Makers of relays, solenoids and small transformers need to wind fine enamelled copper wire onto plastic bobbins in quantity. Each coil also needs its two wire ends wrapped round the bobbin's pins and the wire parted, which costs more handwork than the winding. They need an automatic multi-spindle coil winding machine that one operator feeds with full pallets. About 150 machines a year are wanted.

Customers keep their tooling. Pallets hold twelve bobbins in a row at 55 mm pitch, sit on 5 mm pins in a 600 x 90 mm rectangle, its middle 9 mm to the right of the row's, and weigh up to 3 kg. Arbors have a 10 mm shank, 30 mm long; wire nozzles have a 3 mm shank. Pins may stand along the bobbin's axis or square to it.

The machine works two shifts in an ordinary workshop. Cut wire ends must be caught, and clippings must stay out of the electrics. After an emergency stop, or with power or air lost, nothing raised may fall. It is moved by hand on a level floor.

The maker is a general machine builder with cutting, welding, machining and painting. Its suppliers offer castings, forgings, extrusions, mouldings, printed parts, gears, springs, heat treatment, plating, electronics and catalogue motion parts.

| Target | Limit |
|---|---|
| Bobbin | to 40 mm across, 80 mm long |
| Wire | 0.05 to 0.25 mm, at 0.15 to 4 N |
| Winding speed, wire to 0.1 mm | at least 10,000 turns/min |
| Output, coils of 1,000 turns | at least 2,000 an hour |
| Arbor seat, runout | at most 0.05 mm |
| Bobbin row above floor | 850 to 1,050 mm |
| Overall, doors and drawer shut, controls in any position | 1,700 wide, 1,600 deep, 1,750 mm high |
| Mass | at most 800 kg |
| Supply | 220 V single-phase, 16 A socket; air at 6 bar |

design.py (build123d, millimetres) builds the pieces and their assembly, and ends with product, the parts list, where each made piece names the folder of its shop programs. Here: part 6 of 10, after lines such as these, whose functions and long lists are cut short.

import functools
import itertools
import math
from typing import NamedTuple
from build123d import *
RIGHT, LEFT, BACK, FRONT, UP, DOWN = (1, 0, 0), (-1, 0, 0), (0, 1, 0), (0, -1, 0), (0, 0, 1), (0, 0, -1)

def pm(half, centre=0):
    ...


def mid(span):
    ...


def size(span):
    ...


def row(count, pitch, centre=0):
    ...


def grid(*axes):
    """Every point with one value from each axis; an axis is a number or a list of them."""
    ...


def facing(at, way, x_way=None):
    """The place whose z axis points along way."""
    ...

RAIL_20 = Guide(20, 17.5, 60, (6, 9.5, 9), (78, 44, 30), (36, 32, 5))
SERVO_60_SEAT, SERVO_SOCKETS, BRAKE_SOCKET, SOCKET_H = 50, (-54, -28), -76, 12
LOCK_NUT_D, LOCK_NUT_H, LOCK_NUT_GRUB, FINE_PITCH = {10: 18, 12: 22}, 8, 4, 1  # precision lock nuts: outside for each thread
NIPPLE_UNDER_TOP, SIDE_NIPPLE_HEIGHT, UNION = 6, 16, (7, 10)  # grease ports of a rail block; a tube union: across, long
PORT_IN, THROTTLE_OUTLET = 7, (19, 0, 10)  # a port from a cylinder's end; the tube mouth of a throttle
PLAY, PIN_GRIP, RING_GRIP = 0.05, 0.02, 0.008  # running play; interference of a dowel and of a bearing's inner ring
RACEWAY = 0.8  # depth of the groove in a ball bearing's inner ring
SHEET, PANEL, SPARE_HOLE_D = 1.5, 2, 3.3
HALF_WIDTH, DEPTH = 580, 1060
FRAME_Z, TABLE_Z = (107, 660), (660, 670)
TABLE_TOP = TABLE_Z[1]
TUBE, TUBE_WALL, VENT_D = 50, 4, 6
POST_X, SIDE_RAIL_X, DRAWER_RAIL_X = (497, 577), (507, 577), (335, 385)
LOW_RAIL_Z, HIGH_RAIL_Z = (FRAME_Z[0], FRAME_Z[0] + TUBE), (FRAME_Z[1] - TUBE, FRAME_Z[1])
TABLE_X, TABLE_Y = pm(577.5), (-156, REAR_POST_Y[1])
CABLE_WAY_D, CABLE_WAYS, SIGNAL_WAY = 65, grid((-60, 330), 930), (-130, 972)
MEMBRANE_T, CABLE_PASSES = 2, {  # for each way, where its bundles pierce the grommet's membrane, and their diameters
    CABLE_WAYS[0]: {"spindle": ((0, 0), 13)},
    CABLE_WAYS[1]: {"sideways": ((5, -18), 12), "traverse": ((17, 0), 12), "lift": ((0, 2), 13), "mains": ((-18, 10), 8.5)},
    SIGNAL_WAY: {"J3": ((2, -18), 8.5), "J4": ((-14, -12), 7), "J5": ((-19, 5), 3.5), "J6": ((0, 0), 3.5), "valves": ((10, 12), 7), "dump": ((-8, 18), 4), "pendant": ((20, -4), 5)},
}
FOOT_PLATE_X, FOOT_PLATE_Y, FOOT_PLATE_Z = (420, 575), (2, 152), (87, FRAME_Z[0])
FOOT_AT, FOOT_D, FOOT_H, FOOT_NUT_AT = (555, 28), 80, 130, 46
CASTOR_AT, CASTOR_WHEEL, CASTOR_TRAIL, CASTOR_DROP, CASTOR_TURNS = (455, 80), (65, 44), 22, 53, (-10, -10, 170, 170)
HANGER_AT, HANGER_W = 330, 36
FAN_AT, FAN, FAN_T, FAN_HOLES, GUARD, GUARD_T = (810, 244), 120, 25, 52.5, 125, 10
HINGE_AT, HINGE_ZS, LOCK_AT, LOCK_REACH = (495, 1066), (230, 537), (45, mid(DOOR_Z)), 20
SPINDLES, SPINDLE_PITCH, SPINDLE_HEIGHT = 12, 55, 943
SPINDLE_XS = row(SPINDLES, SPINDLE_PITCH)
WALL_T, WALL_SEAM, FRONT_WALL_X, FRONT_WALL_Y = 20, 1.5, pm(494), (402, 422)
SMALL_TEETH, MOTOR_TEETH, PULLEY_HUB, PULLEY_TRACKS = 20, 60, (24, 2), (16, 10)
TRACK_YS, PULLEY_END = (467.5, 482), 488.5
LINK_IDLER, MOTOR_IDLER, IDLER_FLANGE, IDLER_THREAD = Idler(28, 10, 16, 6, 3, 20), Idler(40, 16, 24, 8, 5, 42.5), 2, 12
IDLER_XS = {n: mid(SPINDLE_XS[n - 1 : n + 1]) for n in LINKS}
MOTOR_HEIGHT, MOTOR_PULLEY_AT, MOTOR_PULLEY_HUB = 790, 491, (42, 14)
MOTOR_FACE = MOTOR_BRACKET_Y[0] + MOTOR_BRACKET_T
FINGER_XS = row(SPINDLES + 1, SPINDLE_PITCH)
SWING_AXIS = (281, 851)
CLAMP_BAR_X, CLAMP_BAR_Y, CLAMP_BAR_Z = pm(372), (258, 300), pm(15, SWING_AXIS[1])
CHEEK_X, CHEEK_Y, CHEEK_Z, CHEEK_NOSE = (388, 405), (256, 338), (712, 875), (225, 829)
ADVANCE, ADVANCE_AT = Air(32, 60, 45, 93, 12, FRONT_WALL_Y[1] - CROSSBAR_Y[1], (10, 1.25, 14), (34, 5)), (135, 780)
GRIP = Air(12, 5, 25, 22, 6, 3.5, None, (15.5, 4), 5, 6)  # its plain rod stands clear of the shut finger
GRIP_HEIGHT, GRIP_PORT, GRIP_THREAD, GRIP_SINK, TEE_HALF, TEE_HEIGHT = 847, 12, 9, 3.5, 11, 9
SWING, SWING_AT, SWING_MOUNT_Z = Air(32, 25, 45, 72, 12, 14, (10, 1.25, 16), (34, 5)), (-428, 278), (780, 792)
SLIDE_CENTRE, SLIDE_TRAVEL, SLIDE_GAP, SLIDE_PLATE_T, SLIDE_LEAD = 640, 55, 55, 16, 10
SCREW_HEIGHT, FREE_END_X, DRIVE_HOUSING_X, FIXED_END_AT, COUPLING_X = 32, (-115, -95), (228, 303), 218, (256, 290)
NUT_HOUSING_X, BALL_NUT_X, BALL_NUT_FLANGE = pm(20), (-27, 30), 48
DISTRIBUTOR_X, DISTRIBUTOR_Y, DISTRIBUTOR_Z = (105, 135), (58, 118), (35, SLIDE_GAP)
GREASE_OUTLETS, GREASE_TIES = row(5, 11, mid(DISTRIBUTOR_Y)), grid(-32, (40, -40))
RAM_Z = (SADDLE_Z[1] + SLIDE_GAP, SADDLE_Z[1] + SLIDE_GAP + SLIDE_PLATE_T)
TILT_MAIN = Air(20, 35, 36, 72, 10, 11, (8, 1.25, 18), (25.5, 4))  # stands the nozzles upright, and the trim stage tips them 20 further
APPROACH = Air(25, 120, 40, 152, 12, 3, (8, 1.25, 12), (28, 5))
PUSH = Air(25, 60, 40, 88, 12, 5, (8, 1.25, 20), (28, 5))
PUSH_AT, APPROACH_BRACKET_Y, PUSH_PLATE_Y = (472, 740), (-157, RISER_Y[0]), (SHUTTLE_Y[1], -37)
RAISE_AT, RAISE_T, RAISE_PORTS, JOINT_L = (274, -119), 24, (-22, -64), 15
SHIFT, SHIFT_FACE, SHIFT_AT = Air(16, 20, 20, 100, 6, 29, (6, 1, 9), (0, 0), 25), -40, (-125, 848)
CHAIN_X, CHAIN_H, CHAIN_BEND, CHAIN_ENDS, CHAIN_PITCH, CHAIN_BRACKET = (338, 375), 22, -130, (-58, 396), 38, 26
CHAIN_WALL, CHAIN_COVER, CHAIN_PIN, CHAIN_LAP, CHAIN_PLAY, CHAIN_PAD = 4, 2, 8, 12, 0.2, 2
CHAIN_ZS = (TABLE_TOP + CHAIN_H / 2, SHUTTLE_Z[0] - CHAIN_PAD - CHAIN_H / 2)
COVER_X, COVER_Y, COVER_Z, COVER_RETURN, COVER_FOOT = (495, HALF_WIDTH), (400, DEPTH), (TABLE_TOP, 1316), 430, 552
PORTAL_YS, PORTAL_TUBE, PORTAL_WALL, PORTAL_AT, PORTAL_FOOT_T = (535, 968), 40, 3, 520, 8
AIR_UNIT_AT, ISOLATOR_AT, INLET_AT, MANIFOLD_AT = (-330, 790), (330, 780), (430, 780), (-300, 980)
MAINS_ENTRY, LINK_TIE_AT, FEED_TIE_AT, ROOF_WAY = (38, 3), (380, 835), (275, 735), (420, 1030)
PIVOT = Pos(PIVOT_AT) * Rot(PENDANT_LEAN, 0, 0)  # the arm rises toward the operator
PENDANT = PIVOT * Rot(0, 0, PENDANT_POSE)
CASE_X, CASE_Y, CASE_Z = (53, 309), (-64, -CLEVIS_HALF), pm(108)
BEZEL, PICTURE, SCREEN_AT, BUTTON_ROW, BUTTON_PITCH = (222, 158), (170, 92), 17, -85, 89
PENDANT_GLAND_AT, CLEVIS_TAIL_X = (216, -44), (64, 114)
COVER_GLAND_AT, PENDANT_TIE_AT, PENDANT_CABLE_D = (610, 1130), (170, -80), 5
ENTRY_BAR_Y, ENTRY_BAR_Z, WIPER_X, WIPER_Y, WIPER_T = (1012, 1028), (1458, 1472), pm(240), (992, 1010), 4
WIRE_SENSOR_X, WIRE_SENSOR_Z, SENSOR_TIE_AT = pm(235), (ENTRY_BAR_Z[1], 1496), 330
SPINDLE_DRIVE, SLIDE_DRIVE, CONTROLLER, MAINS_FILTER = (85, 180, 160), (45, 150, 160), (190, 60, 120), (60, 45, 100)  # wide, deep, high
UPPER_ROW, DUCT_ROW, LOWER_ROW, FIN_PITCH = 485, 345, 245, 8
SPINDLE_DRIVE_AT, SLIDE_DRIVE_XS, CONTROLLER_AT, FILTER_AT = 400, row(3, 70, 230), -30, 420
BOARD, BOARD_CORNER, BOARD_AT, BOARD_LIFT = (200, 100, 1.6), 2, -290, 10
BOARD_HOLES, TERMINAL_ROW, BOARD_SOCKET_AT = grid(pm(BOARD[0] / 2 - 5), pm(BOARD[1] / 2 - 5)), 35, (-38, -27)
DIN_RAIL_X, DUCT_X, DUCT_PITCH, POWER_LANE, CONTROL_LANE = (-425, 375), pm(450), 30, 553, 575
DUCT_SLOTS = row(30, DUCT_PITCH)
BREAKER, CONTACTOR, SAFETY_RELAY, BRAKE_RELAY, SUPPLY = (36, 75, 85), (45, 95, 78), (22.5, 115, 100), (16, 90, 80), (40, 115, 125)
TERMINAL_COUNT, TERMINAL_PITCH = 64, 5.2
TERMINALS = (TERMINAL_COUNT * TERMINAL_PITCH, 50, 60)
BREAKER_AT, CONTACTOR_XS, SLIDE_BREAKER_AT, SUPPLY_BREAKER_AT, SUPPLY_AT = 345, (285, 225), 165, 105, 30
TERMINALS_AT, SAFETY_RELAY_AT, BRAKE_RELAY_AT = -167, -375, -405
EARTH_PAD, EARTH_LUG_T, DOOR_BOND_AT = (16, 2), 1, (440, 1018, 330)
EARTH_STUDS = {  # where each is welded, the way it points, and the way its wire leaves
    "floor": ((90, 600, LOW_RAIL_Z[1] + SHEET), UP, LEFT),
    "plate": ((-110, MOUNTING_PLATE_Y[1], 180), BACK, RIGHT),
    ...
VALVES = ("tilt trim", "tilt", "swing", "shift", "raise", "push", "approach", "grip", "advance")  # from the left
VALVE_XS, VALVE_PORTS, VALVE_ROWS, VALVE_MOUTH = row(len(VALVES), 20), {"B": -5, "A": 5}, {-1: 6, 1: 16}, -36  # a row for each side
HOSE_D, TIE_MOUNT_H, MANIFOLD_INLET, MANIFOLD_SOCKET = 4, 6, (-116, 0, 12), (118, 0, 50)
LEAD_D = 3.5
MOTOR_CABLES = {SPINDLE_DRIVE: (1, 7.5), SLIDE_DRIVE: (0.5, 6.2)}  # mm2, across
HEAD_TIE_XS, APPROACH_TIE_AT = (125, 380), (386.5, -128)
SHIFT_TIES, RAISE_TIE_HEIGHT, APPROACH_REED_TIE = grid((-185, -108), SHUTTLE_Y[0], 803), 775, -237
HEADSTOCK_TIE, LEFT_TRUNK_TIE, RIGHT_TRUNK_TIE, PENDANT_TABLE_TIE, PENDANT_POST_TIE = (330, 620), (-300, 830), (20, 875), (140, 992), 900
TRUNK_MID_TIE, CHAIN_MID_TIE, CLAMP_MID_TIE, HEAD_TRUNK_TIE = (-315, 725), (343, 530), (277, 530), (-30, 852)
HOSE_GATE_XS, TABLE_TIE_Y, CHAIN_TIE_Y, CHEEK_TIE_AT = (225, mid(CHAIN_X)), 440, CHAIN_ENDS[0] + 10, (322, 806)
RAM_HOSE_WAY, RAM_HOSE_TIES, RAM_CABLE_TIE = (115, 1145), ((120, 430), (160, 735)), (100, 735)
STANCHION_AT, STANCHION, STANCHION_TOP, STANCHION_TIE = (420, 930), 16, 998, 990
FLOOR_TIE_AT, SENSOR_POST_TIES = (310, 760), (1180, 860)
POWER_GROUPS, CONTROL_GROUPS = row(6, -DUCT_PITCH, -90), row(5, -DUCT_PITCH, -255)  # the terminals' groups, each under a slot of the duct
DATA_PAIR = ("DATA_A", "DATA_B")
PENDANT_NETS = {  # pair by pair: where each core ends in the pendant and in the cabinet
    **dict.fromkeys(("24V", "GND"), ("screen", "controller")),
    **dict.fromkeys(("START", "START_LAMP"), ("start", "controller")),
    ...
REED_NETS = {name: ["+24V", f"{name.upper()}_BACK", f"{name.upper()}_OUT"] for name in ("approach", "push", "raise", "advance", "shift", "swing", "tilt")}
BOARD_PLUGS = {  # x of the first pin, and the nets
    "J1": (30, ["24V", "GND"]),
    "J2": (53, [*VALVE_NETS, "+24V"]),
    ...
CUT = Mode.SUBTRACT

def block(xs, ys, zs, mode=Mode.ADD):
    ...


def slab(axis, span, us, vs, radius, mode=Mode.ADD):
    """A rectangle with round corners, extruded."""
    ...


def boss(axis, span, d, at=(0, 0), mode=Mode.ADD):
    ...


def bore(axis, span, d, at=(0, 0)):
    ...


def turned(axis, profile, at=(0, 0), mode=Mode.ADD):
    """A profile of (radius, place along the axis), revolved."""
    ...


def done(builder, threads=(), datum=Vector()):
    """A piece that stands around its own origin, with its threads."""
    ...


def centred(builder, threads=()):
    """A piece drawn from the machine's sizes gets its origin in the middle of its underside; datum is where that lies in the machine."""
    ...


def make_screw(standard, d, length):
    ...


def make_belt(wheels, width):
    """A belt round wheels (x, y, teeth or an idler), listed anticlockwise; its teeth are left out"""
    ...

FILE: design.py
def make_interface_board():
    with BuildPart() as p:
        slab("z", (0, BOARD[2]), pm(BOARD[0] / 2), pm(BOARD[1] / 2), BOARD_CORNER)
        bore("z", (0, BOARD[2]), 3.2, BOARD_HOLES)
    return done(p)


# ---- Hoses and cables
def make_tie_mount():
    """The bundle lies along x; the tie passes under the bridge."""
    with BuildPart() as p:
        slab("z", (0, 2), pm(10), pm(10), 1.5)
        slab("z", (2, TIE_MOUNT_H), pm(6), pm(4), 1)
        block(pm(2.5), pm(4), (2, TIE_MOUNT_H - 2), CUT)
    return done(p)


def make_cable_stanchion():
    with BuildPart() as p:
        block(pm(STANCHION / 2, STANCHION_AT[0]), pm(STANCHION / 2, STANCHION_AT[1]), (TABLE_TOP, STANCHION_TOP))
    return centred(p)


# ---- The parts list: each call enters a piece and gives its placed copies
PIECES, COPIES, BODIES, PLACED, SCREW_WAYS = {}, {}, {"frame": []}, {}, {}
HERE = [Location()]


def enter(name, piece, entry, places, body):
    """body: the one that carries all copies, or a list that shares them out evenly."""
    PIECES[name] = {**entry, **({"threads": piece.threads} if piece.threads else {})}
    COPIES[name] = [f"{name}-{k + 1}" for k in range(len(places))]
    bodies = [body] if isinstance(body, str) else body
    for k, (copy, place) in enumerate(zip(COPIES[name], places)):
        BODIES.setdefault(bodies[k * len(bodies) // len(places)], []).append(copy)
        PLACED[copy] = place * Location(piece.datum) * piece
    return [PLACED[copy] for copy in COPIES[name]]


def made(name, piece, material, finish, places=HERE, body="frame", **more):
    folder = name.lower().replace(" ", "_").replace("-", "_")
    return enter(name, piece, {"folder": folder, "material": material, "finish": finish, **more}, places, body)


def bought(name, piece, sold_as, grams, finish, places=HERE, body="frame", **more):
    return enter(name, piece, {"bought": sold_as, "grams": grams, "finish": finish, **more}, places, body)


def standard(name, piece, sold_as, places, body="frame", **more):
    return enter(name, piece, {"bought": sold_as, **more}, places, body)


def screw_places(name, pattern, frames=HERE, body="frame", also=()):
    """The places and bodies of the screws of one use. also: further patterns of the same screw."""
    places = [frame * facing(at, each.way) * Pos(0, 0, each.grip) for frame in frames for each in (pattern, *also) for at in each.at]
    SCREW_WAYS[name] = ([tuple(round(v, 5) for v in place.z_axis.direction) for place in places], pattern.length + pattern.sink + 2)
    return places, [body] if isinstance(body, str) else body


def screw_article(name, pattern, places, bodies, finish="zinc steel"):
    return standard(name, make_screw(*pattern[:3]), f"{pattern.standard} M{pattern.d}x{pattern.length}", places, bodies, finish=finish)


def screws(name, pattern, frames=HERE, body="frame", also=(), finish="zinc steel"):
    return screw_article(name, pattern, *screw_places(name, pattern, frames, body, also), finish)


def shared_screws(name, uses):
    """One size of screw with several uses: for each its pattern, frames, body and further patterns."""
    pattern, *_ = next(iter(uses.values()))
    return screw_article(name, pattern, *shared(name, {use: screw_places(use, *given) for use, given in uses.items()}))


def shared(name, uses):
    """The places and bodies of one article that has several uses; each use keeps a name for its own copies."""
    numbers = itertools.count(1)
    COPIES.update({use: [f"{name}-{next(numbers)}" for _ in places] for use, (places, _) in uses.items()})
    return [place for places, _ in uses.values() for place in places], [bodies[k * len(bodies) // len(places)] for places, bodies in uses.values() for k in range(len(places))]


def ball_row(bearing, play):
    """Where a deep-groove bearing's balls run in its inner ring; they hold the two rings together along their axis."""
    _, shoulder, _, wide = bearing
    return [*grid(shoulder / 2 - RACEWAY - play, pm(wide / 5 + play, wide / 2)), *grid(shoulder / 2 + RACEWAY, pm(wide / 5 + play, wide / 2)[::-1])]


def inner_ring(bearing):
    inside, shoulder, _, wide = bearing
    with BuildPart() as p:
        boss("z", (0, wide), shoulder)
        turned("z", ball_row(bearing, PLAY), mode=CUT)
        bore("z", (0, wide), inside)
    return done(p)


def outer_ring(bearing):
    _, shoulder, outside, wide = bearing
    with BuildPart() as p:
        boss("z", (0, wide), outside)
        bore("z", (0, wide), shoulder + 2 * PLAY)
        turned("z", ball_row(bearing, 0))
    return done(p)


def shifted(x):
    """Left and right places of a piece that is drawn at x on the right."""
    return [Pos(-2 * x, 0, 0), Location()]


def swung(y):
    """Left and right places of a piece drawn on the right; the left one is turned about the upright through (0, y)."""
    return [Pos(0, 2 * y, 0) * Rot(0, 0, 180), Location()]


def flipped(z):
    """Left and right places of a piece drawn on the right; the left one is turned over about the height z."""
    return [Pos(0, 0, 2 * z) * Rot(0, 180, 0), Location()]


def within(frames, *places):
    return [frame * place for frame in frames for place in places]


def every(*names):
    return [copy for name in names for copy in COPIES.get(name, [name])]


def joined(how, name, *others):
    """A join between each copy of a piece and the copies of the others that it meets."""
    boxes = {copy: PLACED[copy].bounding_box() for copy in every(name, *others)}

    def meet(a, b):
        return all(gap < 0.2 for gap in (*(boxes[a].min - boxes[b].max), *(boxes[b].min - boxes[a].max)))

    return [[a, b, how] for a in every(name) for b in every(*others) if meet(a, b)]


def put(way, travel, *names):
    return {"put": every(*names), "from": list(way), "travel": travel}


def lead(path, *names):
    """A step with several straight moves, from the copies' place outward."""
    return {"put": every(*names), "path": [[round(v, 3) for v in move] for move in path]}


def lead_each_side(path, name):
    """The same for copies on both sides of the machine: the path is that of the right ones, and is mirrored for the left."""
    return [lead([(side * x, y, z) for x, y, z in path], *[copy for copy in COPIES[name] if side * PLACED[copy].position.X > 0]) for side in (-1, 1)]


def first(*names):
    return {"put": every(*names)}


def group(name, *steps):
    return {"group": name, "steps": list(steps)}


def tighten(*names):
    """The steps that drive these screws home, one for each way that they point."""
    steps = []
    for name in names:
        ways, travel = SCREW_WAYS[name]
        steps += [put(way, travel, *[copy for copy, own in zip(COPIES[name], ways) if own == way]) for way in dict.fromkeys(ways)]
    return steps


def joint(kind, name, on, moves, at, axis, travel=None, **more):
    return {"name": name, "type": kind, "on": on, "moves": moves, "at": list(at), "axis": list(axis), **({"range": list(travel)} if travel else {}), **more}


def stop(name, at, *between):
    return {"joint": name, "at": at, "between": list(between)}


def drive(name, case, output, rated, peak, speed, **more):
    return {"joint": name, "by": [case, output], "rated": rated, "peak": peak, "speed": speed, **more}


# ---- Harnesses
CABINET_FITTED = "Mounting plate screw-3"
WIRE_COLOURS = {"L": "brown", "N": "blue", "PE": "green-yellow", "24V": "red", "GND": "white"}


def fitting(copy, at=THROTTLE_OUTLET, out=RIGHT, by="fitting", pins=None):
    """A hose's or cable's end; at, out and the row of pins are in the copy's own frame."""
    mouth = PLACED[copy].location * facing(at, out, pins)
    return {"on": copy, "by": by, "at": list(mouth.position), "out": list(mouth.z_axis.direction), "row": list(mouth.x_axis.direction)}


def on_board(plug):
    return {"board": "Interface board-1", "ref": plug, "after": CABINET_FITTED}


def tie(copy, at, along):
    return {"tie": copy, "at": list(at), "along": list(along)}


def breakout(at, along):
    return {"at": list(at), "along": list(along)}


def bundle(hoses, leads=0):
    """The radius of so many hoses and sensor leads in their spiral wrap."""
    return max(min(hoses, 2) * HOSE_D, 1.2 * math.sqrt(hoses * HOSE_D**2 + leads * LEAD_D**2)) / 2 + 0.8


def on_mount(copy, hoses, leads):
    place = PLACED[copy].location * Pos(0, 0, TIE_MOUNT_H + bundle(hoses, leads))
    return tie(copy, place.position, place.x_axis.direction)


def on_table(at, radius, along):
    return tie("Table-1", (*at, TABLE_TOP + radius), along)


def on_stanchion(side, face, radius):
    at = Vector(side * STANCHION_AT[0], STANCHION_AT[1], STANCHION_TIE) + Vector(face) * (STANCHION / 2 + radius)
    return tie(of_side("Cable stanchion", side)[0], at, UP)


def of_side(name, side):
    half = len(COPIES[name]) // 2
    return COPIES[name][half:] if side > 0 else COPIES[name][:half]


def through_table(name, way=-1):
    """The points by which a bundle passes its place in a table grommet, downward or upward."""
    (x, y), (across, _) = next((at, passes[name]) for at, passes in CABLE_PASSES.items() if name in passes)
    return [[x + across[0], y + across[1], mid(TABLE_Z) + way * z] for z in (-20, 0, 20)]


def wrapped(*via):
    return {"via": list(via), "cover": "spiral"}


def fan(hold, names, lengths):
    return [[hold, length, name] for name, length in zip(names, lengths, strict=True)]


def used_ports(valve):
    """B is live while the coil is off, and holds a cylinder at home; A sends it to work. The grip's B is plugged, as springs shut the clamps."""
    return "A" if valve == "grip" else "BA"


def ports(*valves, end="cylinder"):
    return [f"{valve} {port} {end}" for valve in valves for port in used_ports(valve)]


def hose(colour, start, end):
    return {"kind": f"{colour} PU hose 4x2.5", "d": HOSE_D, "from": start, "to": end}


def reeds(cylinder, copy, at, out):
    """The common lead of a cylinder's two reed switches, and its nets."""
    return {f"{cylinder} reeds": (fitting(copy, at, out, "lead"), REED_NETS[cylinder])}


def to_board(start, length, plug, *points):
    """A sensor branch: over the table, down the signal way, and forward to the board."""
    at_plug = BOARD_AT + BOARD_PLUGS[plug][0]
    return {"via": [start, length, *points, *through_table(plug), [mid((through_table(plug)[0][0], at_plug)), 800, 470], [at_plug, 640, UPPER_ROW - TERMINAL_ROW], "board"], "cover": "ties"}


def air_harness(name, side, users, valve_lengths, holds, runs, plug, sensors):
    """users: for each valve, the fittings that its ports B and A feed on this side. The hoses meet at the hold "manifold".
    sensors: the ends and nets of the leads that lie with the hoses, in the order of the pins of the board's plug."""
    ends = {"board": {**on_board(plug), "fitted_in_place": True}} if sensors else {}
    hoses, leads, pins = [], [], itertools.count(1)
    for sensor, (end, nets) in sensors.items():
        ends[sensor] = end
        cores = [[net, str(k), str(next(pins)), colour, 0.02] for k, (net, colour) in enumerate(zip(nets, ("brown", "black", "blue")), 1)]
        leads.append({"kind": f"white {len(nets)}x0.14 flex cable", "d": LEAD_D, "from": sensor, "to": "board", "cores": cores})
    for valve, fittings in users.items():
        for port, colour, start, end, user in zip(used_ports(valve), ("blue", "black"), ports(valve, end="valve"), ports(valve), fittings):
            ends[start] = fitting("Valve manifold-1", (VALVE_XS[VALVES.index(valve)] + VALVE_PORTS[port], VALVE_MOUTH, VALVE_ROWS[side]), FRONT)
            ends[end] = user
            hoses.append(hose(colour, start, end))
    runs = fan("manifold", [each["from"] for each in hoses], valve_lengths) + runs
    return {"name": name, "after": "Manifold screw-1", "ends": ends, "holds": holds, "runs": runs, "cables": hoses + leads}


def table_hoses(side):
    """To the loader and the wire clamps. All are at home with their rods drawn in, so B feeds the rod side."""

    def at(x, y, z):
        return [side * x, y, z]

    users = {valve: [fitting(copy) for copy in of_side(f"{valve.title()} throttle", side)] for valve in ("raise", "push", "approach")}
    (clamp_gate, chain), (inner_mount, outer_mount) = HOSE_GATE_XS, of_side("Shuttle tie mount", side)
    in_chain, to_clamps, inner, outer = ((6, 1), (2, 1), (4, 1), (2, 0)) if side < 0 else ((4, 2), (1, 0), (2, 1), (2, 1))  # hoses and leads
    low, high = CHAIN_ZS
    chain_length = round(TABLE_TIE_Y + CHAIN_TIE_Y - 2 * CHAIN_BEND + math.pi * (high - low) / 2)
    holds = {
        "headstock": on_table((side * HEADSTOCK_TIE[0], HEADSTOCK_TIE[1]), bundle(10, 2) if side < 0 else bundle(7, 3), BACK),
        "clamp way": on_table((side * CLAMP_MID_TIE[0], CLAMP_MID_TIE[1]), bundle(*to_clamps), at(0.6, 0.8, 0)),
        "clamp gate": on_table((side * clamp_gate, TABLE_TIE_Y), bundle(*to_clamps), BACK),
        "cheek": on_mount(COPIES["Cheek tie mount"][0], *to_clamps) if side < 0 else tie("Right clamp cheek-1", (CHEEK_X[0] - bundle(1), *CHEEK_TIE_AT), BACK),
        "chain way": on_table((side * CHAIN_MID_TIE[0], CHAIN_MID_TIE[1]), bundle(*in_chain), at(0.2, -1, 0)),
        "chain foot": on_table((side * chain, TABLE_TIE_Y), bundle(*in_chain), FRONT),
        "chain head": tie(of_side("Chain bracket", side)[0], at(chain, CHAIN_TIE_Y, high - CHAIN_H / 2 + CHAIN_COVER + bundle(*in_chain)), FRONT),
        "shuttle": breakout(at(360, -30, 828), FRONT),
        "inner mount": on_mount(inner_mount, *inner),
        "outer mount": on_mount(outer_mount, *outer),
        "raise": breakout(at(318, -108, 828), FRONT),
        "push": breakout(at(520, -80, 796), DOWN),
        "table mount": on_mount(of_side("Table tie mount", side)[0], *outer),
        "approach": breakout(at(415, -240, 700), at(0.5, -0.85, 0.15)),
    }
    runs = [
        wrapped("headstock", 92, "chain way", 92, "chain foot"),
        {"via": ["chain foot", chain_length, at(chain, CHAIN_BEND, low), at(chain, CHAIN_BEND - (high - low) / 2, mid((low, high))), at(chain, CHAIN_BEND, high), "chain head"], "chain": True},
        wrapped("chain head", 95, at(358, -5, 805), "shuttle"),
        wrapped("shuttle", 62, "outer mount", 160, at(475, -75, 830), "push"),
        *fan("push", ports("push"), (50, 80)),
        wrapped("shuttle", 48, "inner mount", 45, "raise"),
        *fan("raise", ports("raise"), (105, 115)),
        wrapped("headstock", 760, at(364, 545, 676), at(APPROACH_TIE_AT[0], 430, 676), at(APPROACH_TIE_AT[0], 100, 676), "table mount", 122, "approach"),
        *fan("approach", ports("approach"), (90, 85)),
        wrapped("headstock", 108, "clamp way", 108, "clamp gate"),
    ]
    if side < 0:
        users |= {valve: [fitting(copy) for copy in COPIES[f"{valve.title()} throttle"]] for valve in ("swing", "shift")}
        holds |= {"manifold": on_table(LEFT_TRUNK_TIE, bundle(10, 2), FRONT), "swing": breakout((-450, 360, 800), (-0.8, 0, -0.6))}
        holds["trunk"] = on_table(TRUNK_MID_TIE, bundle(10, 2), (0.2, 1, 0))
        holds |= {name: on_mount(copy, 2, 1) for name, copy in zip(("front mount", "shift"), COPIES["Shift tie mount"])}
        runs += [
            wrapped("manifold", 107, "trunk", 107, "headstock"),
            wrapped("raise", 175, [-275, -150, 812], "front mount", 77.5, "shift"),
            *fan("shift", [*ports("shift"), "shift reeds"], (115, 140, 125)),
            wrapped("clamp gate", 320, [-225, 375, 700], [-250, 368, 770], [-320, 360, 805], "cheek", 59, "swing"),
            *fan("swing", [*ports("swing"), "swing reeds"], (100, 145, 100)),
            to_board("manifold", 860, "J4", [-285, 870, 715], [-190, 925, 725]),
        ]
        sensors = reeds("shift", "Shift cylinder-1", (0, SHIFT.side / 2, -SHIFT.length / 2), BACK) | reeds("swing", "Swing cylinder-1", (6, -SWING.side / 2, -36), FRONT)
        return air_harness("Left table hoses", side, users, (115, 115, 116, 118, 121, 125, 125, 121, 118, 116), holds, runs, "J4", sensors)
    users |= {"grip": [fitting(COPIES["Grip tee"][-1], (TEE_HALF, 0, TEE_HEIGHT))], "advance": [fitting(copy) for copy in COPIES["Advance throttle"]]}
    holds |= {"manifold": breakout((-160, 875, 700), RIGHT), "middle": on_table(RIGHT_TRUNK_TIE, bundle(9, 4), RIGHT), "advance": breakout((108, 590, 820), FRONT)}
    holds["approach tie"] = tie("Approach cylinder-2", (PUSH_AT[0] - 10, APPROACH_REED_TIE, PUSH_AT[1] + (APPROACH.side + LEAD_D) / 2), FRONT)
    holds["raise tie"] = tie("Raise cylinder-2", (RAISE_AT[0], RAISE_AT[1] - (RAISE_T + LEAD_D) / 2, RAISE_TIE_HEIGHT), DOWN)
    runs += [
        wrapped("manifold", 185, "middle", 520, [230, 875, 680], [325, 780, 680], "headstock"),
        wrapped("middle", 385, [110, 800, 700], [110, 690, 800], "advance"),
        ["advance", 215, [106, 520, 838], [92, 450, 835], "advance B cylinder"],
        ["advance", 105, "advance A cylinder"],
        wrapped("clamp gate", 335, [225, 375, 700], [250, 370, 770], [340, 375, 805], "cheek"),
        ["cheek", 205, [378, 260, 806], [375, 225, 835], [368, 238, 865], "grip A cylinder"],
        *[[name, length, f"{name} reeds"] for name, length in (("push", 75), ("advance", 100))],
        ["approach", 140, [438, -250, 715], [440, -218, 748], [455, -215, 766], "approach tie", 95, [464, -262, 770], [476, -250, 790], [482, -270, 790], "approach reeds"],
        ["raise", 105, [305, -140, 815], "raise tie", 125, [264, -135, 745], [280, -137, 730], [296, -140, 746], [284, -152, 758], "raise reeds"],
        to_board("middle", 850, "J3", [-40, 885, 700], [-105, 925, 720]),
    ]
    sensors = reeds("approach", "Approach cylinder-2", (-APPROACH.side / 2, 6, -125), LEFT) | reeds("push", "Push cylinder-2", (6, PUSH.side / 2, -45), BACK)
    sensors |= reeds("raise", "Raise cylinder-2", (4, -RAISE_T / 2, -58), FRONT) | reeds("advance", "Advance cylinder-1", (19, 0, -ADVANCE.length), DOWN)
    return air_harness("Right table hoses", side, users, (182, 172, 162, 152, 142, 132, 124, 105, 100), holds, runs, "J3", sensors)


def head_hoses(side):
    """To a tilt cylinder: a loop from the stanchion to the ram, one behind the beam for the lift, then along under the beam."""

    def at(x, y, z):
        return [side * x, y, z]

    fittings = [fitting(copy) for copy in of_side("Tilt throttle", side)]
    (inner_mount, outer_mount), leads = of_side("Head tie mount", side), 1 if side < 0 else 0
    holds = {
        "manifold": breakout((-415, 885, 735), UP) if side < 0 else breakout((-310, 885, 740), RIGHT),
        "stanchion": on_stanchion(side, at(-1, 0, 0), bundle(4, leads)),
        **{name: tie("Ram-1", at(x, y, RAM_Z[1] + bundle(4, leads)), BACK) for name, (x, y) in zip(("ram front", "ram rear"), RAM_HOSE_TIES)},
        "inner mount": on_mount(inner_mount, 4, leads),
        "outer mount": on_mount(outer_mount, 4, leads),
        "tilt": breakout(at(510, 362, 1060), at(1, 0, 0)),
    }
    runs = [
        wrapped("stanchion", 520, at(395, 900, 1110), at(290, 860, 1190), at(180, 810, 1160), "ram rear", 310, "ram front"),
        wrapped("ram front", 245, at(108, 366, 1146), at(55, 360, 1135), at(55, 352, 1085), "inner mount", 256, "outer mount", 145, "tilt"),
        *fan("tilt", ports("tilt", "tilt trim"), (105, 150, 100, 95)),
    ]
    users = {"tilt": fittings[1::-1], "tilt trim": fittings[2:]}  # at home both rods are out, so B feeds the cap side
    if side < 0:
        runs += [wrapped("manifold", 262, "stanchion"), ["tilt", 110, "tilt reeds"], to_board("manifold", 990, "J5", [-380, 880, 700], [-300, 900, 765], [-190, 945, 750])]
        sensors = reeds("tilt", "Tilt cylinder-1", (0, -TILT_MAIN.side / 2, -130), FRONT)
        return air_harness("Left head hoses", side, users, (110, 115, 100, 105), holds, runs, "J5", sensors)
    holds["middle"] = on_table(HEAD_TRUNK_TIE, bundle(4), RIGHT)
    runs += [wrapped("manifold", 294, "middle", 660, [190, 868, 700], [320, 875, 735], [398, 915, 830], "stanchion")]
    return air_harness("Right head hoses", side, users, (110, 105, 125, 115), holds, runs, None, {})


def wire_sensor_cable():
    """Out of the back of the tensioner box, through the roof, down the rear portal and along the table."""
    half, (y, z) = LEAD_D / 2, (mid(ENTRY_BAR_Y), ENTRY_BAR_Z[1])
    ends = {"sensor": fitting("Wire sensor-1", (WIRE_SENSOR_X[1], 0, 6), RIGHT, "lead"), "board": {**on_board("J6"), "fitted_in_place": True, "keyed": "coding peg"}}
    holds = {
        "bar": tie("Entry bar-1", (SENSOR_TIE_AT, y, z + half), RIGHT),
        **{name: tie("Portal post-4", (PORTAL_AT, PORTAL_YS[1] + PORTAL_TUBE / 2 + half, at), DOWN) for name, at in zip(("high", "low"), SENSOR_POST_TIES)},
        "table": on_table((PENDANT_TABLE_TIE[0], PENDANT_TABLE_TIE[1] + PENDANT_CABLE_D / 2 + half), half, LEFT),
    }
    runs = [
        ["sensor", 96, "bar", 400, [400, 1036, 1440], [*ROOF_WAY, COVER_Z[1] + 15], [*ROOF_WAY, COVER_Z[1] - 15], "high", 321, "low", 500, [500, 1015, 730], [400, 1005, 676], "table"],
        to_board("table", 930, "J6", [-60, 1000, 690], [-115, 982, 712]),
    ]
    cores = [[net, str(k), str(k), colour, 0.1] for k, (net, colour) in enumerate(zip(BOARD_PLUGS["J6"][1], ("brown", "black", "blue")), 1)]
    cables = [{"kind": "white 3x0.14 flex cable", "d": LEAD_D, "from": "sensor", "to": "board", "cores": cores}]
    return {"name": "Wire sensor cable", "after": CABINET_FITTED, "ends": ends, "holds": holds, "runs": runs, "cables": cables}


def servo_cables(name, motor, flange, amplifier, device, amps, tails, holds, via):
    """Ready-made power and encoder cables, their screens earthed at both plugs. tails: their free lengths at the motor; via: from "drive" to the hold "motor"."""
    (wide, deep, _), (mm2, d) = device, MOTOR_CABLES[device]
    ends = {
        "drive power": fitting(amplifier, (10 - wide / 2, deep + 12, -25), BACK, "pluggable 5.08 4", UP),
        "drive encoder": fitting(amplifier, (10 - wide / 2, deep + 12, 25), BACK, "D-sub 9", UP),
        "motor power": fitting(motor, (flange / 2 + SOCKET_H, 0, SERVO_SOCKETS[1]), RIGHT, "M12 power"),
        "motor encoder": fitting(motor, (flange / 2 + SOCKET_H, 0, SERVO_SOCKETS[0]), RIGHT, "M12 8"),
    }
    holds = {"drive": breakout((PLACED[amplifier].location * Pos(10 - wide / 2, deep + 160, 0)).position, BACK), **holds}
    runs = [*fan("drive", list(ends)[:2], (145, 125)), {"via": ["drive", *via, "motor"], "cover": "ties"}, *fan("motor", list(ends)[2:], tails)]
    cables = [
        {"kind": f"4x{mm2} screened flex motor cable", "d": d, "from": "drive power", "to": "motor power", "amps": amps},
        {"kind": "screened flex encoder cable", "d": 5.5, "from": "drive encoder", "to": "motor encoder", "amps": 0.2},
    ]
    return {"name": name, "after": CABINET_FITTED, "ends": ends, "holds": holds, "runs": runs, "cables": cables}


def with_brake_cable(harness):
    """The lift motor's brake has a cable of its own from the terminals, which lies with the motor's two."""
    x = CONTROL_GROUPS[1] - 2 * TERMINAL_PITCH
    harness["ends"] |= {"terminals": field_terminals(x), "motor brake": fitting("Lift motor case-1", (30 + SOCKET_H, 0, BRAKE_SOCKET), RIGHT, "M8 3")}
    harness["runs"] += [["terminals", 680, [x, 580, 178], [-120, 690, 200], [100, 760, 440], "drive"], ["motor", 165, "motor brake"]]
    cores = [["BRAKE", "1", "1", "brown", 0.3], ["GND", "2", "3", "white", 0.3]]
    harness["cables"].append({"kind": "2x0.5 flex cable", "d": 4.8, "from": "terminals", "to": "motor brake", "cores": cores})
    return harness


def grease_lines(name, n, frame):
    """From a slide's distributor to its ball nut and its four blocks; the two far lines cross the screw, tied up under the plate."""

    def at(*point):
        return list((frame * Pos(point)).position)

    def line(start, end):
        return {"kind": "white nylon hose 4x2.5", "d": HOSE_D, "from": start, "to": end}

    plate, height, plate_on = ("Saddle-1", "Ram-1")[n], SLIDE_GAP - bundle(2), {"after": of_side("Nut housing screw", n)[0]}
    outlets = [fitting(f"Grease distributor-{n + 1}", (DISTRIBUTOR_X[0] - UNION[1], y, mid(DISTRIBUTOR_Z)), LEFT) for y in GREASE_OUTLETS]
    port = (-RAIL_20.block[0] / 2 - UNION[1], 0, RAIL_20.block[2] - NIPPLE_UNDER_TOP)
    blocks = [fitting(copy, port, LEFT) for copy in COPIES["Slide block"][4 * n : 4 * n + 4]]
    nut = fitting(f"Slide ball nut-{n + 1}", (mid((NUT_HOUSING_X[1], BALL_NUT_X[1])), BALL_NUT_FLANGE / 2 + UNION[1], SCREW_HEIGHT), BACK)
    near = (("nut", outlets[0], nut, [88]), ("block 2", outlets[3], blocks[1], [164]), ("block 4", outlets[4], blocks[3], [115, at(32, 128, 47)]))
    lines = [
        {"name": f"{name} {user} grease line", "ends": {"outlet": outlet, "user": end}, "runs": [["outlet", *way, "user"]], "cables": [line("outlet", "user")]}
        for user, outlet, end, way in near
    ]
    far = {  # they go on their blocks before the plate covers these
        "name": f"{name} far grease lines",
        "after": of_side("Free support screw", n)[0],
        "ends": {"outlet 1": outlets[2] | plate_on, "outlet 3": outlets[1] | plate_on, "block 1": blocks[0], "block 3": blocks[2]},
        "holds": {hold: tie(plate, at(*place, height), frame.y_axis.direction) | plate_on for hold, place in zip(("near", "far"), GREASE_TIES)},
        "runs": [*fan("near", ["outlet 1", "outlet 3"], (156, 147)), ["near", 80.3, "far"], ["far", 165, at(0, -125, 49), "block 1"], ["far", 160, "block 3"]],
        "cables": [line("outlet 1", "block 1"), line("outlet 3", "block 3")],
    }
    return [plate_on | each for each in (*lines, far)]


def clamps(copy, device, x, y, side=1, pins=LEFT, pitch=TERMINAL_PITCH):
    """A row of screw terminals on the top (side 1) or the underside (-1) of a unit in the cabinet."""
    origin = PLACED[copy].position
    return {**fitting(copy, (x - origin.X, y - origin.Y, side * device[2] / 2), (0, 0, side), "ferrule", pins), "pitch": pitch}


def wired(wires, blocks=1):
    """Gives each wire its colour and its pins. Those to "terminals" take one block each, in groups of so many; elsewhere a net keeps its pin."""
    pins, taken = {}, itertools.count()

    def pin(end, net):
        if end == "terminals":
            group, block = divmod(next(taken), blocks)
            return f"terminals {group + 1}.{block + 1}"
        own = pins.setdefault(end, {})
        return f"{end}.{own.setdefault(net, len(own) + 1)}"

    return [[net, pin(start, net), pin(end, net), f"{mm2} mm2 {WIRE_COLOURS.get(net.rstrip('0123456'), 'grey')}", amps] for net, start, end, mm2, amps in wires]


def loom(name, lane, drops, terminal_xs, blocks, wires, branches):
    """Wires along the duct. drops: ends above or below a slot; branches: for each other end, the x where it leaves the duct, itself, its length and its way."""
    drops |= {f"terminals {k}": clamps("Terminal row-1", TERMINALS, x, POWER_LANE) for k, x in enumerate(terminal_xs, 1)}
    for end, place in drops.items():
        x, y, z = place["at"]
        branches[end] = (x, place, round(math.hypot(z - DUCT_ROW, y - lane) + 6), [x, mid((y, lane)), mid((z, DUCT_ROW))])
    bends = {end: round(x - math.copysign(DUCT_PITCH / 2, x)) for end, (x, *_) in branches.items()}
    forks, runs = sorted(set(sorted(bends.values())[1:-1])), []
    for end, (_, _, length, *way) in branches.items():
        fork = min(forks, key=lambda x: abs(x - bends[end]))
        beyond = [[bends[end], lane, DUCT_ROW]] * (fork != bends[end])
        runs.append([f"duct {fork}", length + abs(fork - bends[end]), *beyond, *way, end])
    runs += [{"via": [f"duct {a}", b - a + 0.5, f"duct {b}"], "in": "Wiring duct-1"} for a, b in zip(forks, forks[1:])]
    holds = {f"duct {x}": breakout((x, lane, DUCT_ROW), RIGHT) for x in forks}
    ends = {end: branch[1] for end, branch in branches.items()}
    return {"name": name, "after": CABINET_FITTED, "ends": ends, "holds": holds, "runs": runs, "wires": wired(wires, blocks)}


def slot_at(x):
    return min(DUCT_SLOTS, key=lambda slot: abs(slot - x))

def power_loom():
    """From the C16 breaker through the filter and both contactors to the spindle drive. The slide drives and the 24 V supply have breakers of their own,
    and each unit has its own protective wire from the earth blocks."""
    spindle, slides = "Spindle servo drive-1", COPIES["Slide servo drive"]
    switches = {
        **{f"contactor {n}": (f"Contactor-{n}", CONTACTOR, x, 10) for n, x in enumerate(CONTACTOR_XS, 1)},
        "slide breaker": ("Slide drive breaker-1", BREAKER, SLIDE_BREAKER_AT, 18),
        "supply breaker": ("Supply breaker-1", BREAKER, SUPPLY_BREAKER_AT, 18),
    }
    drops = {
        "breaker": clamps("Circuit breaker-1", BREAKER, BREAKER_AT, POWER_LANE, pitch=18),
        "filter in": clamps("Mains filter-1", MAINS_FILTER, FILTER_AT + 15, POWER_LANE, pitch=10),
        "filter out": clamps("Mains filter-1", MAINS_FILTER, FILTER_AT - 15, POWER_LANE, pitch=10),
        **{f"{name} in": clamps(copy, device, x, POWER_LANE, pitch=pitch) for name, (copy, device, x, pitch) in switches.items()},
        **{copy: clamps(copy, SLIDE_DRIVE, slot_at(PLACED[copy].position.X), POWER_LANE, -1, BACK) for copy in (spindle, *slides)},
    }
    branches = {}
    undersides = {f"{name} out": unit[:3] for name, unit in switches.items()} | {"supply": ("Power supply-1", SUPPLY, SUPPLY_AT + 15)}
    for name, (copy, device, x) in undersides.items():
        gap, under = x + DUCT_PITCH, LOWER_ROW - device[2] / 2  # down beside the unit, and up into its underside
        way = [[gap, POWER_LANE, DUCT_ROW - 35], [gap, POWER_LANE, under - 5], [mid((x, gap)), POWER_LANE, under - 20]]
        branches[name] = (gap, clamps(copy, device, x, POWER_LANE, -1, BACK, 8), 222 if device == SUPPLY else 215, *way)
    stages = (
        (1, "breaker", "filter in", 4, 14),
        (2, "filter out", "terminals", 4, 14),
        (2, "terminals", "contactor 1 in", 4, 13.5),
        (2, "terminals", "supply breaker in", 4, 0.5),
        (3, "contactor 1 out", "contactor 2 in", 4, 13.5),
        (4, "contactor 2 out", "terminals", 4, 13.5),
        (4, "terminals", spindle, 4, 7.5),
        (4, "terminals", "slide breaker in", 4, 6),
        (5, "slide breaker out", "terminals", 1.5, 6),
        *[(5, "terminals", copy, 1.5, 2) for copy in slides],
        (6, "supply breaker out", "supply", 1.5, 0.5),
    )
    earths = [("PE", "terminals", end, mm2, 0) for end, mm2 in (("filter in", 4), (spindle, 4), *[(end, 1.5) for end in (*slides, "supply")])]
    lives = sorted([(f"{pole}{n}", *wire) for n, *wire in stages for pole in "LN"], key=lambda wire: wire[0])
    return loom("Power loom", POWER_LANE, drops, POWER_GROUPS, 5, earths + lives, branches)


def control_loom():
    """24 V, and the stop circuit. Two channels reach the safety relay. At once it tells the controller to stop (SAFE) and takes the 24 V (ENABLE) from
    the dump valve and the lift's brake; after its delay it drops each contactor by a contact of its own. It is reset through both mirror contacts.
    The brake lets go only while the lift drive's brake output (HOLDING) pulls in the brake relay."""
    drops = {
        "supply": clamps("Power supply-1", SUPPLY, SUPPLY_AT - 15, CONTROL_LANE, pins=BACK),
        "relay": clamps("Safety relay-1", SAFETY_RELAY, SAFETY_RELAY_AT, CONTROL_LANE, pins=BACK, pitch=4),
        "brake relay": clamps("Brake relay-1", BRAKE_RELAY, BRAKE_RELAY_AT, CONTROL_LANE, pins=BACK),
        **{f"contactor {n}": clamps(f"Contactor-{n}", CONTACTOR, x, CONTROL_LANE) for n, x in enumerate(CONTACTOR_XS, 1)},
        "controller": clamps("Motion controller-1", CONTROLLER, CONTROLLER_AT - 45, CONTROL_LANE, -1, pitch=3.5),
        "lift drive": clamps("Slide servo drive-1", SLIDE_DRIVE, slot_at(SLIDE_DRIVE_XS[0]), CONTROL_LANE, -1, BACK),
    }
    inlet = BOARD_AT + BOARD_PLUGS["J1"][0] + 5
    branches = {"board": (inlet, on_board("J1"), 145, [inlet, CONTROL_LANE, 380], [inlet, 590, 430])}
    for side, name in ((-1, "left fan"), (1, "right fan")):
        lead_out = fitting(of_side("Fan", side)[0], (-side * FAN / 2, 0, FAN_T / 2), (-side, 0, 0), "lead")
        branches[name] = (side * DUCT_SLOTS[-1], lead_out, 300, [side * 480, CONTROL_LANE + 5, DUCT_ROW], [side * 555, 670, 270])
    wires = [(net, "terminals", end, mm2, amps) for end, mm2, amps in (("supply", 1.5, 3.6), ("relay", 0.5, 1.2)) for net in ("24V", "GND")]
    wires += [("GND", "terminals", "contactor 1", 0.5, 0.25), ("ENABLE", "terminals", "relay", 0.5, 0.5), ("ENABLE", "terminals", "brake relay", 0.5, 0.3)]
    wires += [("24V", "terminals", "brake relay", 0.5, 0.03), ("GND", "terminals", "contactor 2", 0.5, 0.25), ("BRAKE", "terminals", "controller", 0.25, 0.03)]
    wires += [("BRAKE", "terminals", "brake relay", 0.5, 0.3), ("GND", "terminals", "lift drive", 0.5, 0.03), ("HOLDING", "brake relay", "lift drive", 0.5, 0.03)]
    wires += [(net, "terminals", end, 0.5, amps) for end, amps in (("controller", 0.5), ("board", 1.1), ("right fan", 0.2), ("left fan", 0.2)) for net in ("24V", "GND")]
    wires += [(net, "terminals", user, 0.25, 0.03) for net, (_, user) in list(PENDANT_NETS.items())[2:] if net not in DATA_PAIR]
    wires += [(f"COIL_{n}", "relay", f"contactor {n}", 0.5, 0.25) for n in (1, 2)]
    wires += [("MIRROR", "contactor 1", "contactor 2", 0.25, 0.03), ("FEEDBACK", "contactor 2", "relay", 0.25, 0.03), ("SAFE", "relay", "controller", 0.25, 0.03)]
    return loom("Control loom", CONTROL_LANE, drops, CONTROL_GROUPS, 6, wires, branches)


def cable(name, kind, d, start, end, way, nets=(), amps=0.1, **more):
    """One cable between two ends; a ready-made one has no nets."""
    cores = {"cores": [[net, str(k), str(k), WIRE_COLOURS.get(net.rstrip("0123456"), "grey"), amps * (net != "PE")] for k, net in enumerate(nets, 1)]} if nets else {"amps": amps}
    cables = [{"kind": kind, "d": d, "from": "start", "to": "end", **cores}]
    return {"name": name, "after": CABINET_FITTED, "ends": {"start": start, "end": end}, "runs": [["start", *way, "end"]], "cables": cables, **more}


def field_terminals(x):
    return clamps("Terminal row-1", TERMINALS, x, POWER_LANE, -1)


def earth_stud(name):
    return COPIES["Earth stud"][list(EARTH_STUDS).index(name)]


def weld_studs(*names):
    return [put(EARTH_STUDS[name][1], 20, earth_stud(name)) for name in names]


def earth_lug(name):
    return fitting(earth_stud(name), (0, 0, EARTH_PAD[1]), RIGHT, "ring M6", UP)


def bond(name, start, length, after=CABINET_FITTED, mm2=2.5):
    """A protective wire to the stud of this name."""
    ends = {"start": start, "stud": earth_lug(name)}
    return {"name": f"{name.capitalize()} bond", "after": after, "ends": ends, "runs": [["start", length, "stud"]], "wires": wired([("PE", "start", "stud", mm2, 0)])}


def mains_harnesses():
    """The link from the inlet to the main switch, the feed from there to the breaker, and the bonds of frame, mounting plate, doors and service panel."""
    (x, z), (switch_x, switch_z), floor, half = INLET_AT, ISOLATOR_AT, MAINS_ENTRY[1], 4.6
    inlet, outlet = ({**fitting("Main switch-1", (0, floor, dz), FRONT, "screw", RIGHT), "pitch": 5} for dz in (5, -5))
    plug = {**fitting("Mains inlet-1", (0, floor, 0), FRONT, "screw", LEFT), "pitch": 5}
    link_tie, feed_tie = (tie("Service panel-1", (u, TABLE_Y[1] - PANEL - half, v), way) for (u, v), way in ((LINK_TIE_AT, LEFT), (FEED_TIE_AT, DOWN)))
    link = {"via": ["inlet", 170, [x + 12, 1008, z + 12], [x + 12, 1030, 830], "panel", 165, [switch_x - 12, 1030, 832], [switch_x - 12, 1008, switch_z + 16], "switch"], "cover": "sleeve"}
    feed_earth, floor_earth, plate_earth = (field_terminals(at) for at in row(3, -2 * TERMINAL_PITCH, POWER_GROUPS[0]))
    ends = {"switch": outlet, "breaker": clamps("Circuit breaker-1", BREAKER, BREAKER_AT, POWER_LANE + 10, -1, pitch=18), "earth": feed_earth}
    feed = [
        {"via": ["switch", 170, [switch_x - 18, 1005, 780], [FEED_TIE_AT[0], 1025, 780], "panel", 820, [285, 1005, 700], [308, 965, 712], *through_table("mains"), [310, 935, 600], [310, 880, 230], "floor", 92, "fork"], "cover": "sleeve"},
        ["fork", 145, [BREAKER_AT, 580, 172], "breaker"],
        ["fork", 380, [240, 630, 172], [50, 580, 182], "earth"],
    ]
    return [
        {
            "name": "Mains link",
            "after": "Service unit screw-1",
            "ends": {"inlet": plug, "switch": inlet},
            "holds": {"panel": link_tie},
            "runs": [link],
            "wires": wired([(net, "inlet", "switch", 2.5, amps) for net, amps in (("L", 14), ("N", 14), ("PE", 0))]),
        },
        {
            "name": "Mains feed",
            "after": CABINET_FITTED,
            "ends": ends,
            "holds": {"panel": feed_tie, "floor": tie("Cabinet floor-1", (*FLOOR_TIE_AT, LOW_RAIL_Z[1] + SHEET + half), FRONT), "fork": breakout((FLOOR_TIE_AT[0], 670, 170), FRONT)},
            "runs": feed,
            "wires": wired([("L0", "switch", "breaker", 2.5, 14), ("N0", "switch", "breaker", 2.5, 14), ("PE", "switch", "earth", 2.5, 0)]),
        },
        bond("floor", floor_earth, 125, mm2=4),
        bond("plate", plate_earth, 95, mm2=4),
        *[bond(f"{side} door", earth_lug(f"{side} post"), 200) for side in ("left", "right")],
        bond("service panel", earth_lug("table"), 125, "Service unit screw-1"),
    ]


def signal_harnesses():
    """The controller's cables to the board, to the panel's terminals and from drive to drive, and those to the valves."""
    x, y = SIGNAL_WAY
    strip = fitting("Motion controller-1", (10 - CONTROLLER[0] / 2, CONTROLLER[1] + 12, 0), BACK, "D-sub 37", UP)
    chain = every("Slide servo drive", "Spindle servo drive")
    outs = [fitting("Motion controller-1", (75, 45, CONTROLLER[2] / 2), UP, "RJ45")] + [fitting(copy, (0, 120, SLIDE_DRIVE[2] / 2), UP, "RJ45") for copy in chain]
    ins = [fitting(copy, (0, 90, SLIDE_DRIVE[2] / 2), UP, "RJ45") for copy in chain]
    manifold = fitting("Valve manifold-1", MANIFOLD_SOCKET, UP, "D-sub 15", BACK)
    data_blocks = clamps("Terminal row-1", TERMINALS, CONTROL_GROUPS[-1] - 2.4 * TERMINAL_PITCH, POWER_LANE)
    data_port = fitting("Motion controller-1", (-5, CONTROLLER[1], -35), BACK, "D-sub 9", UP)
    to_port = [570, [-325, 600, 312], [-280, 660, 330], [-120, 690, 400], [-45, 680, 445]]
    to_manifold = [785, [-220, 640, 450], [-160, 850, 480], *through_table("valves", 1), [x + 10, y + 12, 760], [-150, 982, 792]]
    to_dump = [1100, [-205, 600, 185], [-120, 850, 330], *through_table("dump", 1), [x - 10, y + 25, 720], [-230, 1010, 810], [AIR_UNIT_AT[0] + 20, 1020, 802]]
    return [
        cable("Board cable", "screened D-sub 37 cable", 8.6, strip, on_board("J7"), [330]),
        *[cable(f"Drive bus {n}", "Cat5e patch cable", 4.5, start, end, [length]) for n, (start, end, length) in enumerate(zip(outs, ins, (175, 115, 115, 150)), 1)],
        cable("Panel data cable", "2x0.25 screened twisted pair cable", 4.7, data_blocks, data_port, to_port, DATA_PAIR, 0.03),
        cable("Valve cable", "10x0.25 cable", 6.8, on_board("J2"), manifold, to_manifold, BOARD_PLUGS["J2"][1]),
        cable("Dump valve cable", "2x0.25 cable", 4, field_terminals(CONTROL_GROUPS[0] - 2 * TERMINAL_PITCH), fitting("Air unit-1", (0, 0, 9), FRONT, "lead"), to_dump, ("GND", "ENABLE"), 0.2),
    ]


def pendant_harness(gland, cover_gland):
    """One cable of twisted pairs from the terminals, where its screen is earthed; inside the case its cores part to the screen and the buttons."""

    def in_case(x, y, z):
        return list((PENDANT * Pos(x, y, z)).position)

    up = list(PIVOT.z_axis.direction)
    ends = {
        "terminals": field_terminals(mid(CONTROL_GROUPS[3:])) | {"after": CABINET_FITTED},
        "jacket": {"by": "strip", "at": in_case(*PENDANT_GLAND_AT, CASE_Z[0] + 16), "along": up, "body": "pendant"},
        "screen": {**fitting("Touch panel-1", (-10, 5 - BEZEL[1] / 2, -22), FRONT, "ferrule", RIGHT), "pitch": 3.5},
        "start": {**fitting("Start button-1", (7, 0, -22), RIGHT, "solder", UP), "pitch": 2.5},
        "reset": {**fitting("Reset button-1", (7, 0, -22), RIGHT, "solder", UP), "pitch": 2.5},
        "stop": {**fitting("Emergency stop-1", (-9.5, 0, -25), LEFT, "screw", UP), "pitch": 4},
    }
    holds = {"back": tie("Pendant back-1", in_case(PENDANT_TIE_AT[0], CASE_Y[1] + PENDANT_CABLE_D / 2, PENDANT_TIE_AT[1]), up) | {"after": "Pivot nut-1"}}
    for name, copy, place in (("pendant", "Pendant gland-1", gland), ("cover", "Pendant gland-2", cover_gland)):
        holds[name] = {"by": copy, "at": list((place * Pos(0, 0, 12)).position), "along": list(place.z_axis.direction)}
    holds["cover"]["after"] = "Pivot nut-1"
    holds["post"] = tie("Portal post-4", (PORTAL_AT - (PORTAL_TUBE + PENDANT_CABLE_D) / 2, PORTAL_YS[1], PENDANT_POST_TIE), DOWN) | {"after": "Pivot nut-1"}
    holds["table"] = on_table(PENDANT_TABLE_TIE, PENDANT_CABLE_D / 2, LEFT) | {"after": "Pivot nut-1"}
    way = [[SIGNAL_WAY[0] + 65, SIGNAL_WAY[1], 720], *through_table("pendant"), [-210, 820, 300], [-300, 610, 175]]
    runs = [["jacket", 28, "pendant", 160, [747, 292, 950], "back", 430, [740, 368, 1130], [745, 500, 1170], [670, 605, 1135], "cover"]]
    runs += [["cover", 560, [505, 650, 1110], [497, 920, 1020], "post", 500, [485, 970, 800], [400, 985, 705], "table", 1165, *way, "terminals"]]
    runs += fan("jacket", ["screen", "start", "reset", "stop"], (65, 135, 32, 50))
    cores = [[net, str(k), str(k), WIRE_COLOURS.get(net, "grey"), 0.4 if k < 3 else 0.03] for k, net in enumerate(PENDANT_NETS, 1)]
    wires = [(net, "jacket", user, 0.14, 0.3 if k < 2 else 0.03) for k, (net, (user, _)) in enumerate(PENDANT_NETS.items())]
    wires += [(net, "jacket", button, 0.14, 0.03) for button in ("start", "reset") for net in ("24V", "GND")]
    cables = [{"kind": "6x2x0.14 screened twisted pair flex cable", "d": PENDANT_CABLE_D, "from": "terminals", "to": "jacket", "cores": cores}]
    return {"name": "Pendant cable", "after": "Panel clip-2", "ends": ends, "holds": holds, "runs": runs, "cables": cables, "wires": wired(wires)}


if __name__ == "__main__":
    half_turn = swung(DEPTH / 2)
    corners = within(half_turn[::-1], *shifted(mid(POST_X)))
    rail_levels = within([Location(), Pos(0, 0, size(FRAME_Z) - TUBE)], *shifted(mid(SIDE_RAIL_X)))
    feet = [Pos(x, y, 0) for x, y in grid(pm(FOOT_AT[0]), (FOOT_AT[1], DEPTH - FOOT_AT[1]))]
    castor_frames = within(half_turn, *shifted(CASTOR_AT[0]))
    castors = [frame * Pos(*CASTOR_AT, FOOT_PLATE_Z[0]) * Rot(0, 0, turn) for frame, turn in zip(castor_frames, CASTOR_TURNS)]
    castor, swivels, castor_wheels = "low swivel castor {} x {}, stem M16, 300 kg".format(*CASTOR_WHEEL), *([f"castor {part} {n + 1}" for n in range(len(castors))] for part in ("swivel", "wheel"))
    hangers = [Pos(0, HANGER_AT, 0) * side for side in swung(0)]
    table_grommet = "split membrane grommet 60, for a hole 65 in a plate 10, pierced for {}"
    hinges = [Pos(side * HINGE_AT[0], HINGE_AT[1], z) * Rot(0, 90 - 90 * side, 0) for side in (-1, 1) for z in HINGE_ZS]
    locks = [facing((x, DEPTH, LOCK_AT[1]), BACK, way) for x, way in zip(pm(LOCK_AT[0]), (DOWN, UP))]
    doors = ["left door", "right door"]
    stations = [Pos(x, 0, 0) for x in SPINDLE_XS]
    spindles = [f"spindle {n + 1}" for n in range(SPINDLES)]
    link_belt = make_belt([(0, 0, SMALL_TEETH), (SPINDLE_PITCH / 2, -LINK_IDLER.drop, LINK_IDLER), (SPINDLE_PITCH, 0, SMALL_TEETH)], 9)
    motor_belt = make_belt(
        [(0, MOTOR_HEIGHT - SPINDLE_HEIGHT, MOTOR_TEETH), (SPINDLE_PITCH / 2, 0, SMALL_TEETH), (0, -MOTOR_IDLER.drop, MOTOR_IDLER), (-SPINDLE_PITCH / 2, 0, SMALL_TEETH)], 15
    )
    spindle_motor = [facing((0, MOTOR_FACE, MOTOR_HEIGHT), FRONT, LEFT)]
    motor_pulley = [facing((0, MOTOR_PULLEY_AT, MOTOR_HEIGHT), FRONT, UP)]
    spindle_servo = "AC servo motor 130 flange, 220 V 1500 W, 4.8 N m, 5000 rpm, absolute encoder"

    def on_spindles(y):
        return within(stations, facing((0, y, SPINDLE_HEIGHT), BACK, UP))

    def link_idlers(track):
        return [facing((x, FRONT_WALL_Y[1], SPINDLE_HEIGHT - LINK_IDLER.drop), BACK, RIGHT if x > 0 else LEFT) for n, x in IDLER_XS.items() if n % 2 == track]

    def tension_roller(idler, track):
        return f"flanged tension roller {idler.d} x {idler.track} with ball bearings, on an eccentric post {TRACK_YS[track] - FRONT_WALL_Y[1]:g} with screw M{idler.screw}"

    finger_stations = [Pos(x, 0, 0) for x in FINGER_XS]
    fingers = [f"wire clamp {n + 1}" for n in range(len(FINGER_XS))]
    grip_rods = [f"grip rod {n + 1}" for n in range(len(FINGER_XS))]
    grips = within(finger_stations, facing((0, CLAMP_BAR_Y[0], GRIP_HEIGHT), BACK, UP))
    advance = [facing((ADVANCE_AT[0], FRONT_WALL_Y[1], ADVANCE_AT[1]), FRONT, UP)]
    swing = [facing((*SWING_AT, SWING_MOUNT_Z[0]), UP, LEFT)]
    swing_ends = swung(SWING_AXIS[0])
    swing_bearings = within(swing_ends, facing((CHEEK_X[1], *SWING_AXIS), LEFT))
    throttle = "elbow speed controller M5, push-in 4"
    grip_cylinder = f"compact air cylinder bore {GRIP.bore} stroke {GRIP.stroke}, spring return, plain rod, 6 bar"

    def lock_nut(d):
        return f"precision lock nut M{d}x{FINE_PITCH}, {LOCK_NUT_D[d]} x {LOCK_NUT_H}, with two set screws on brass pads"
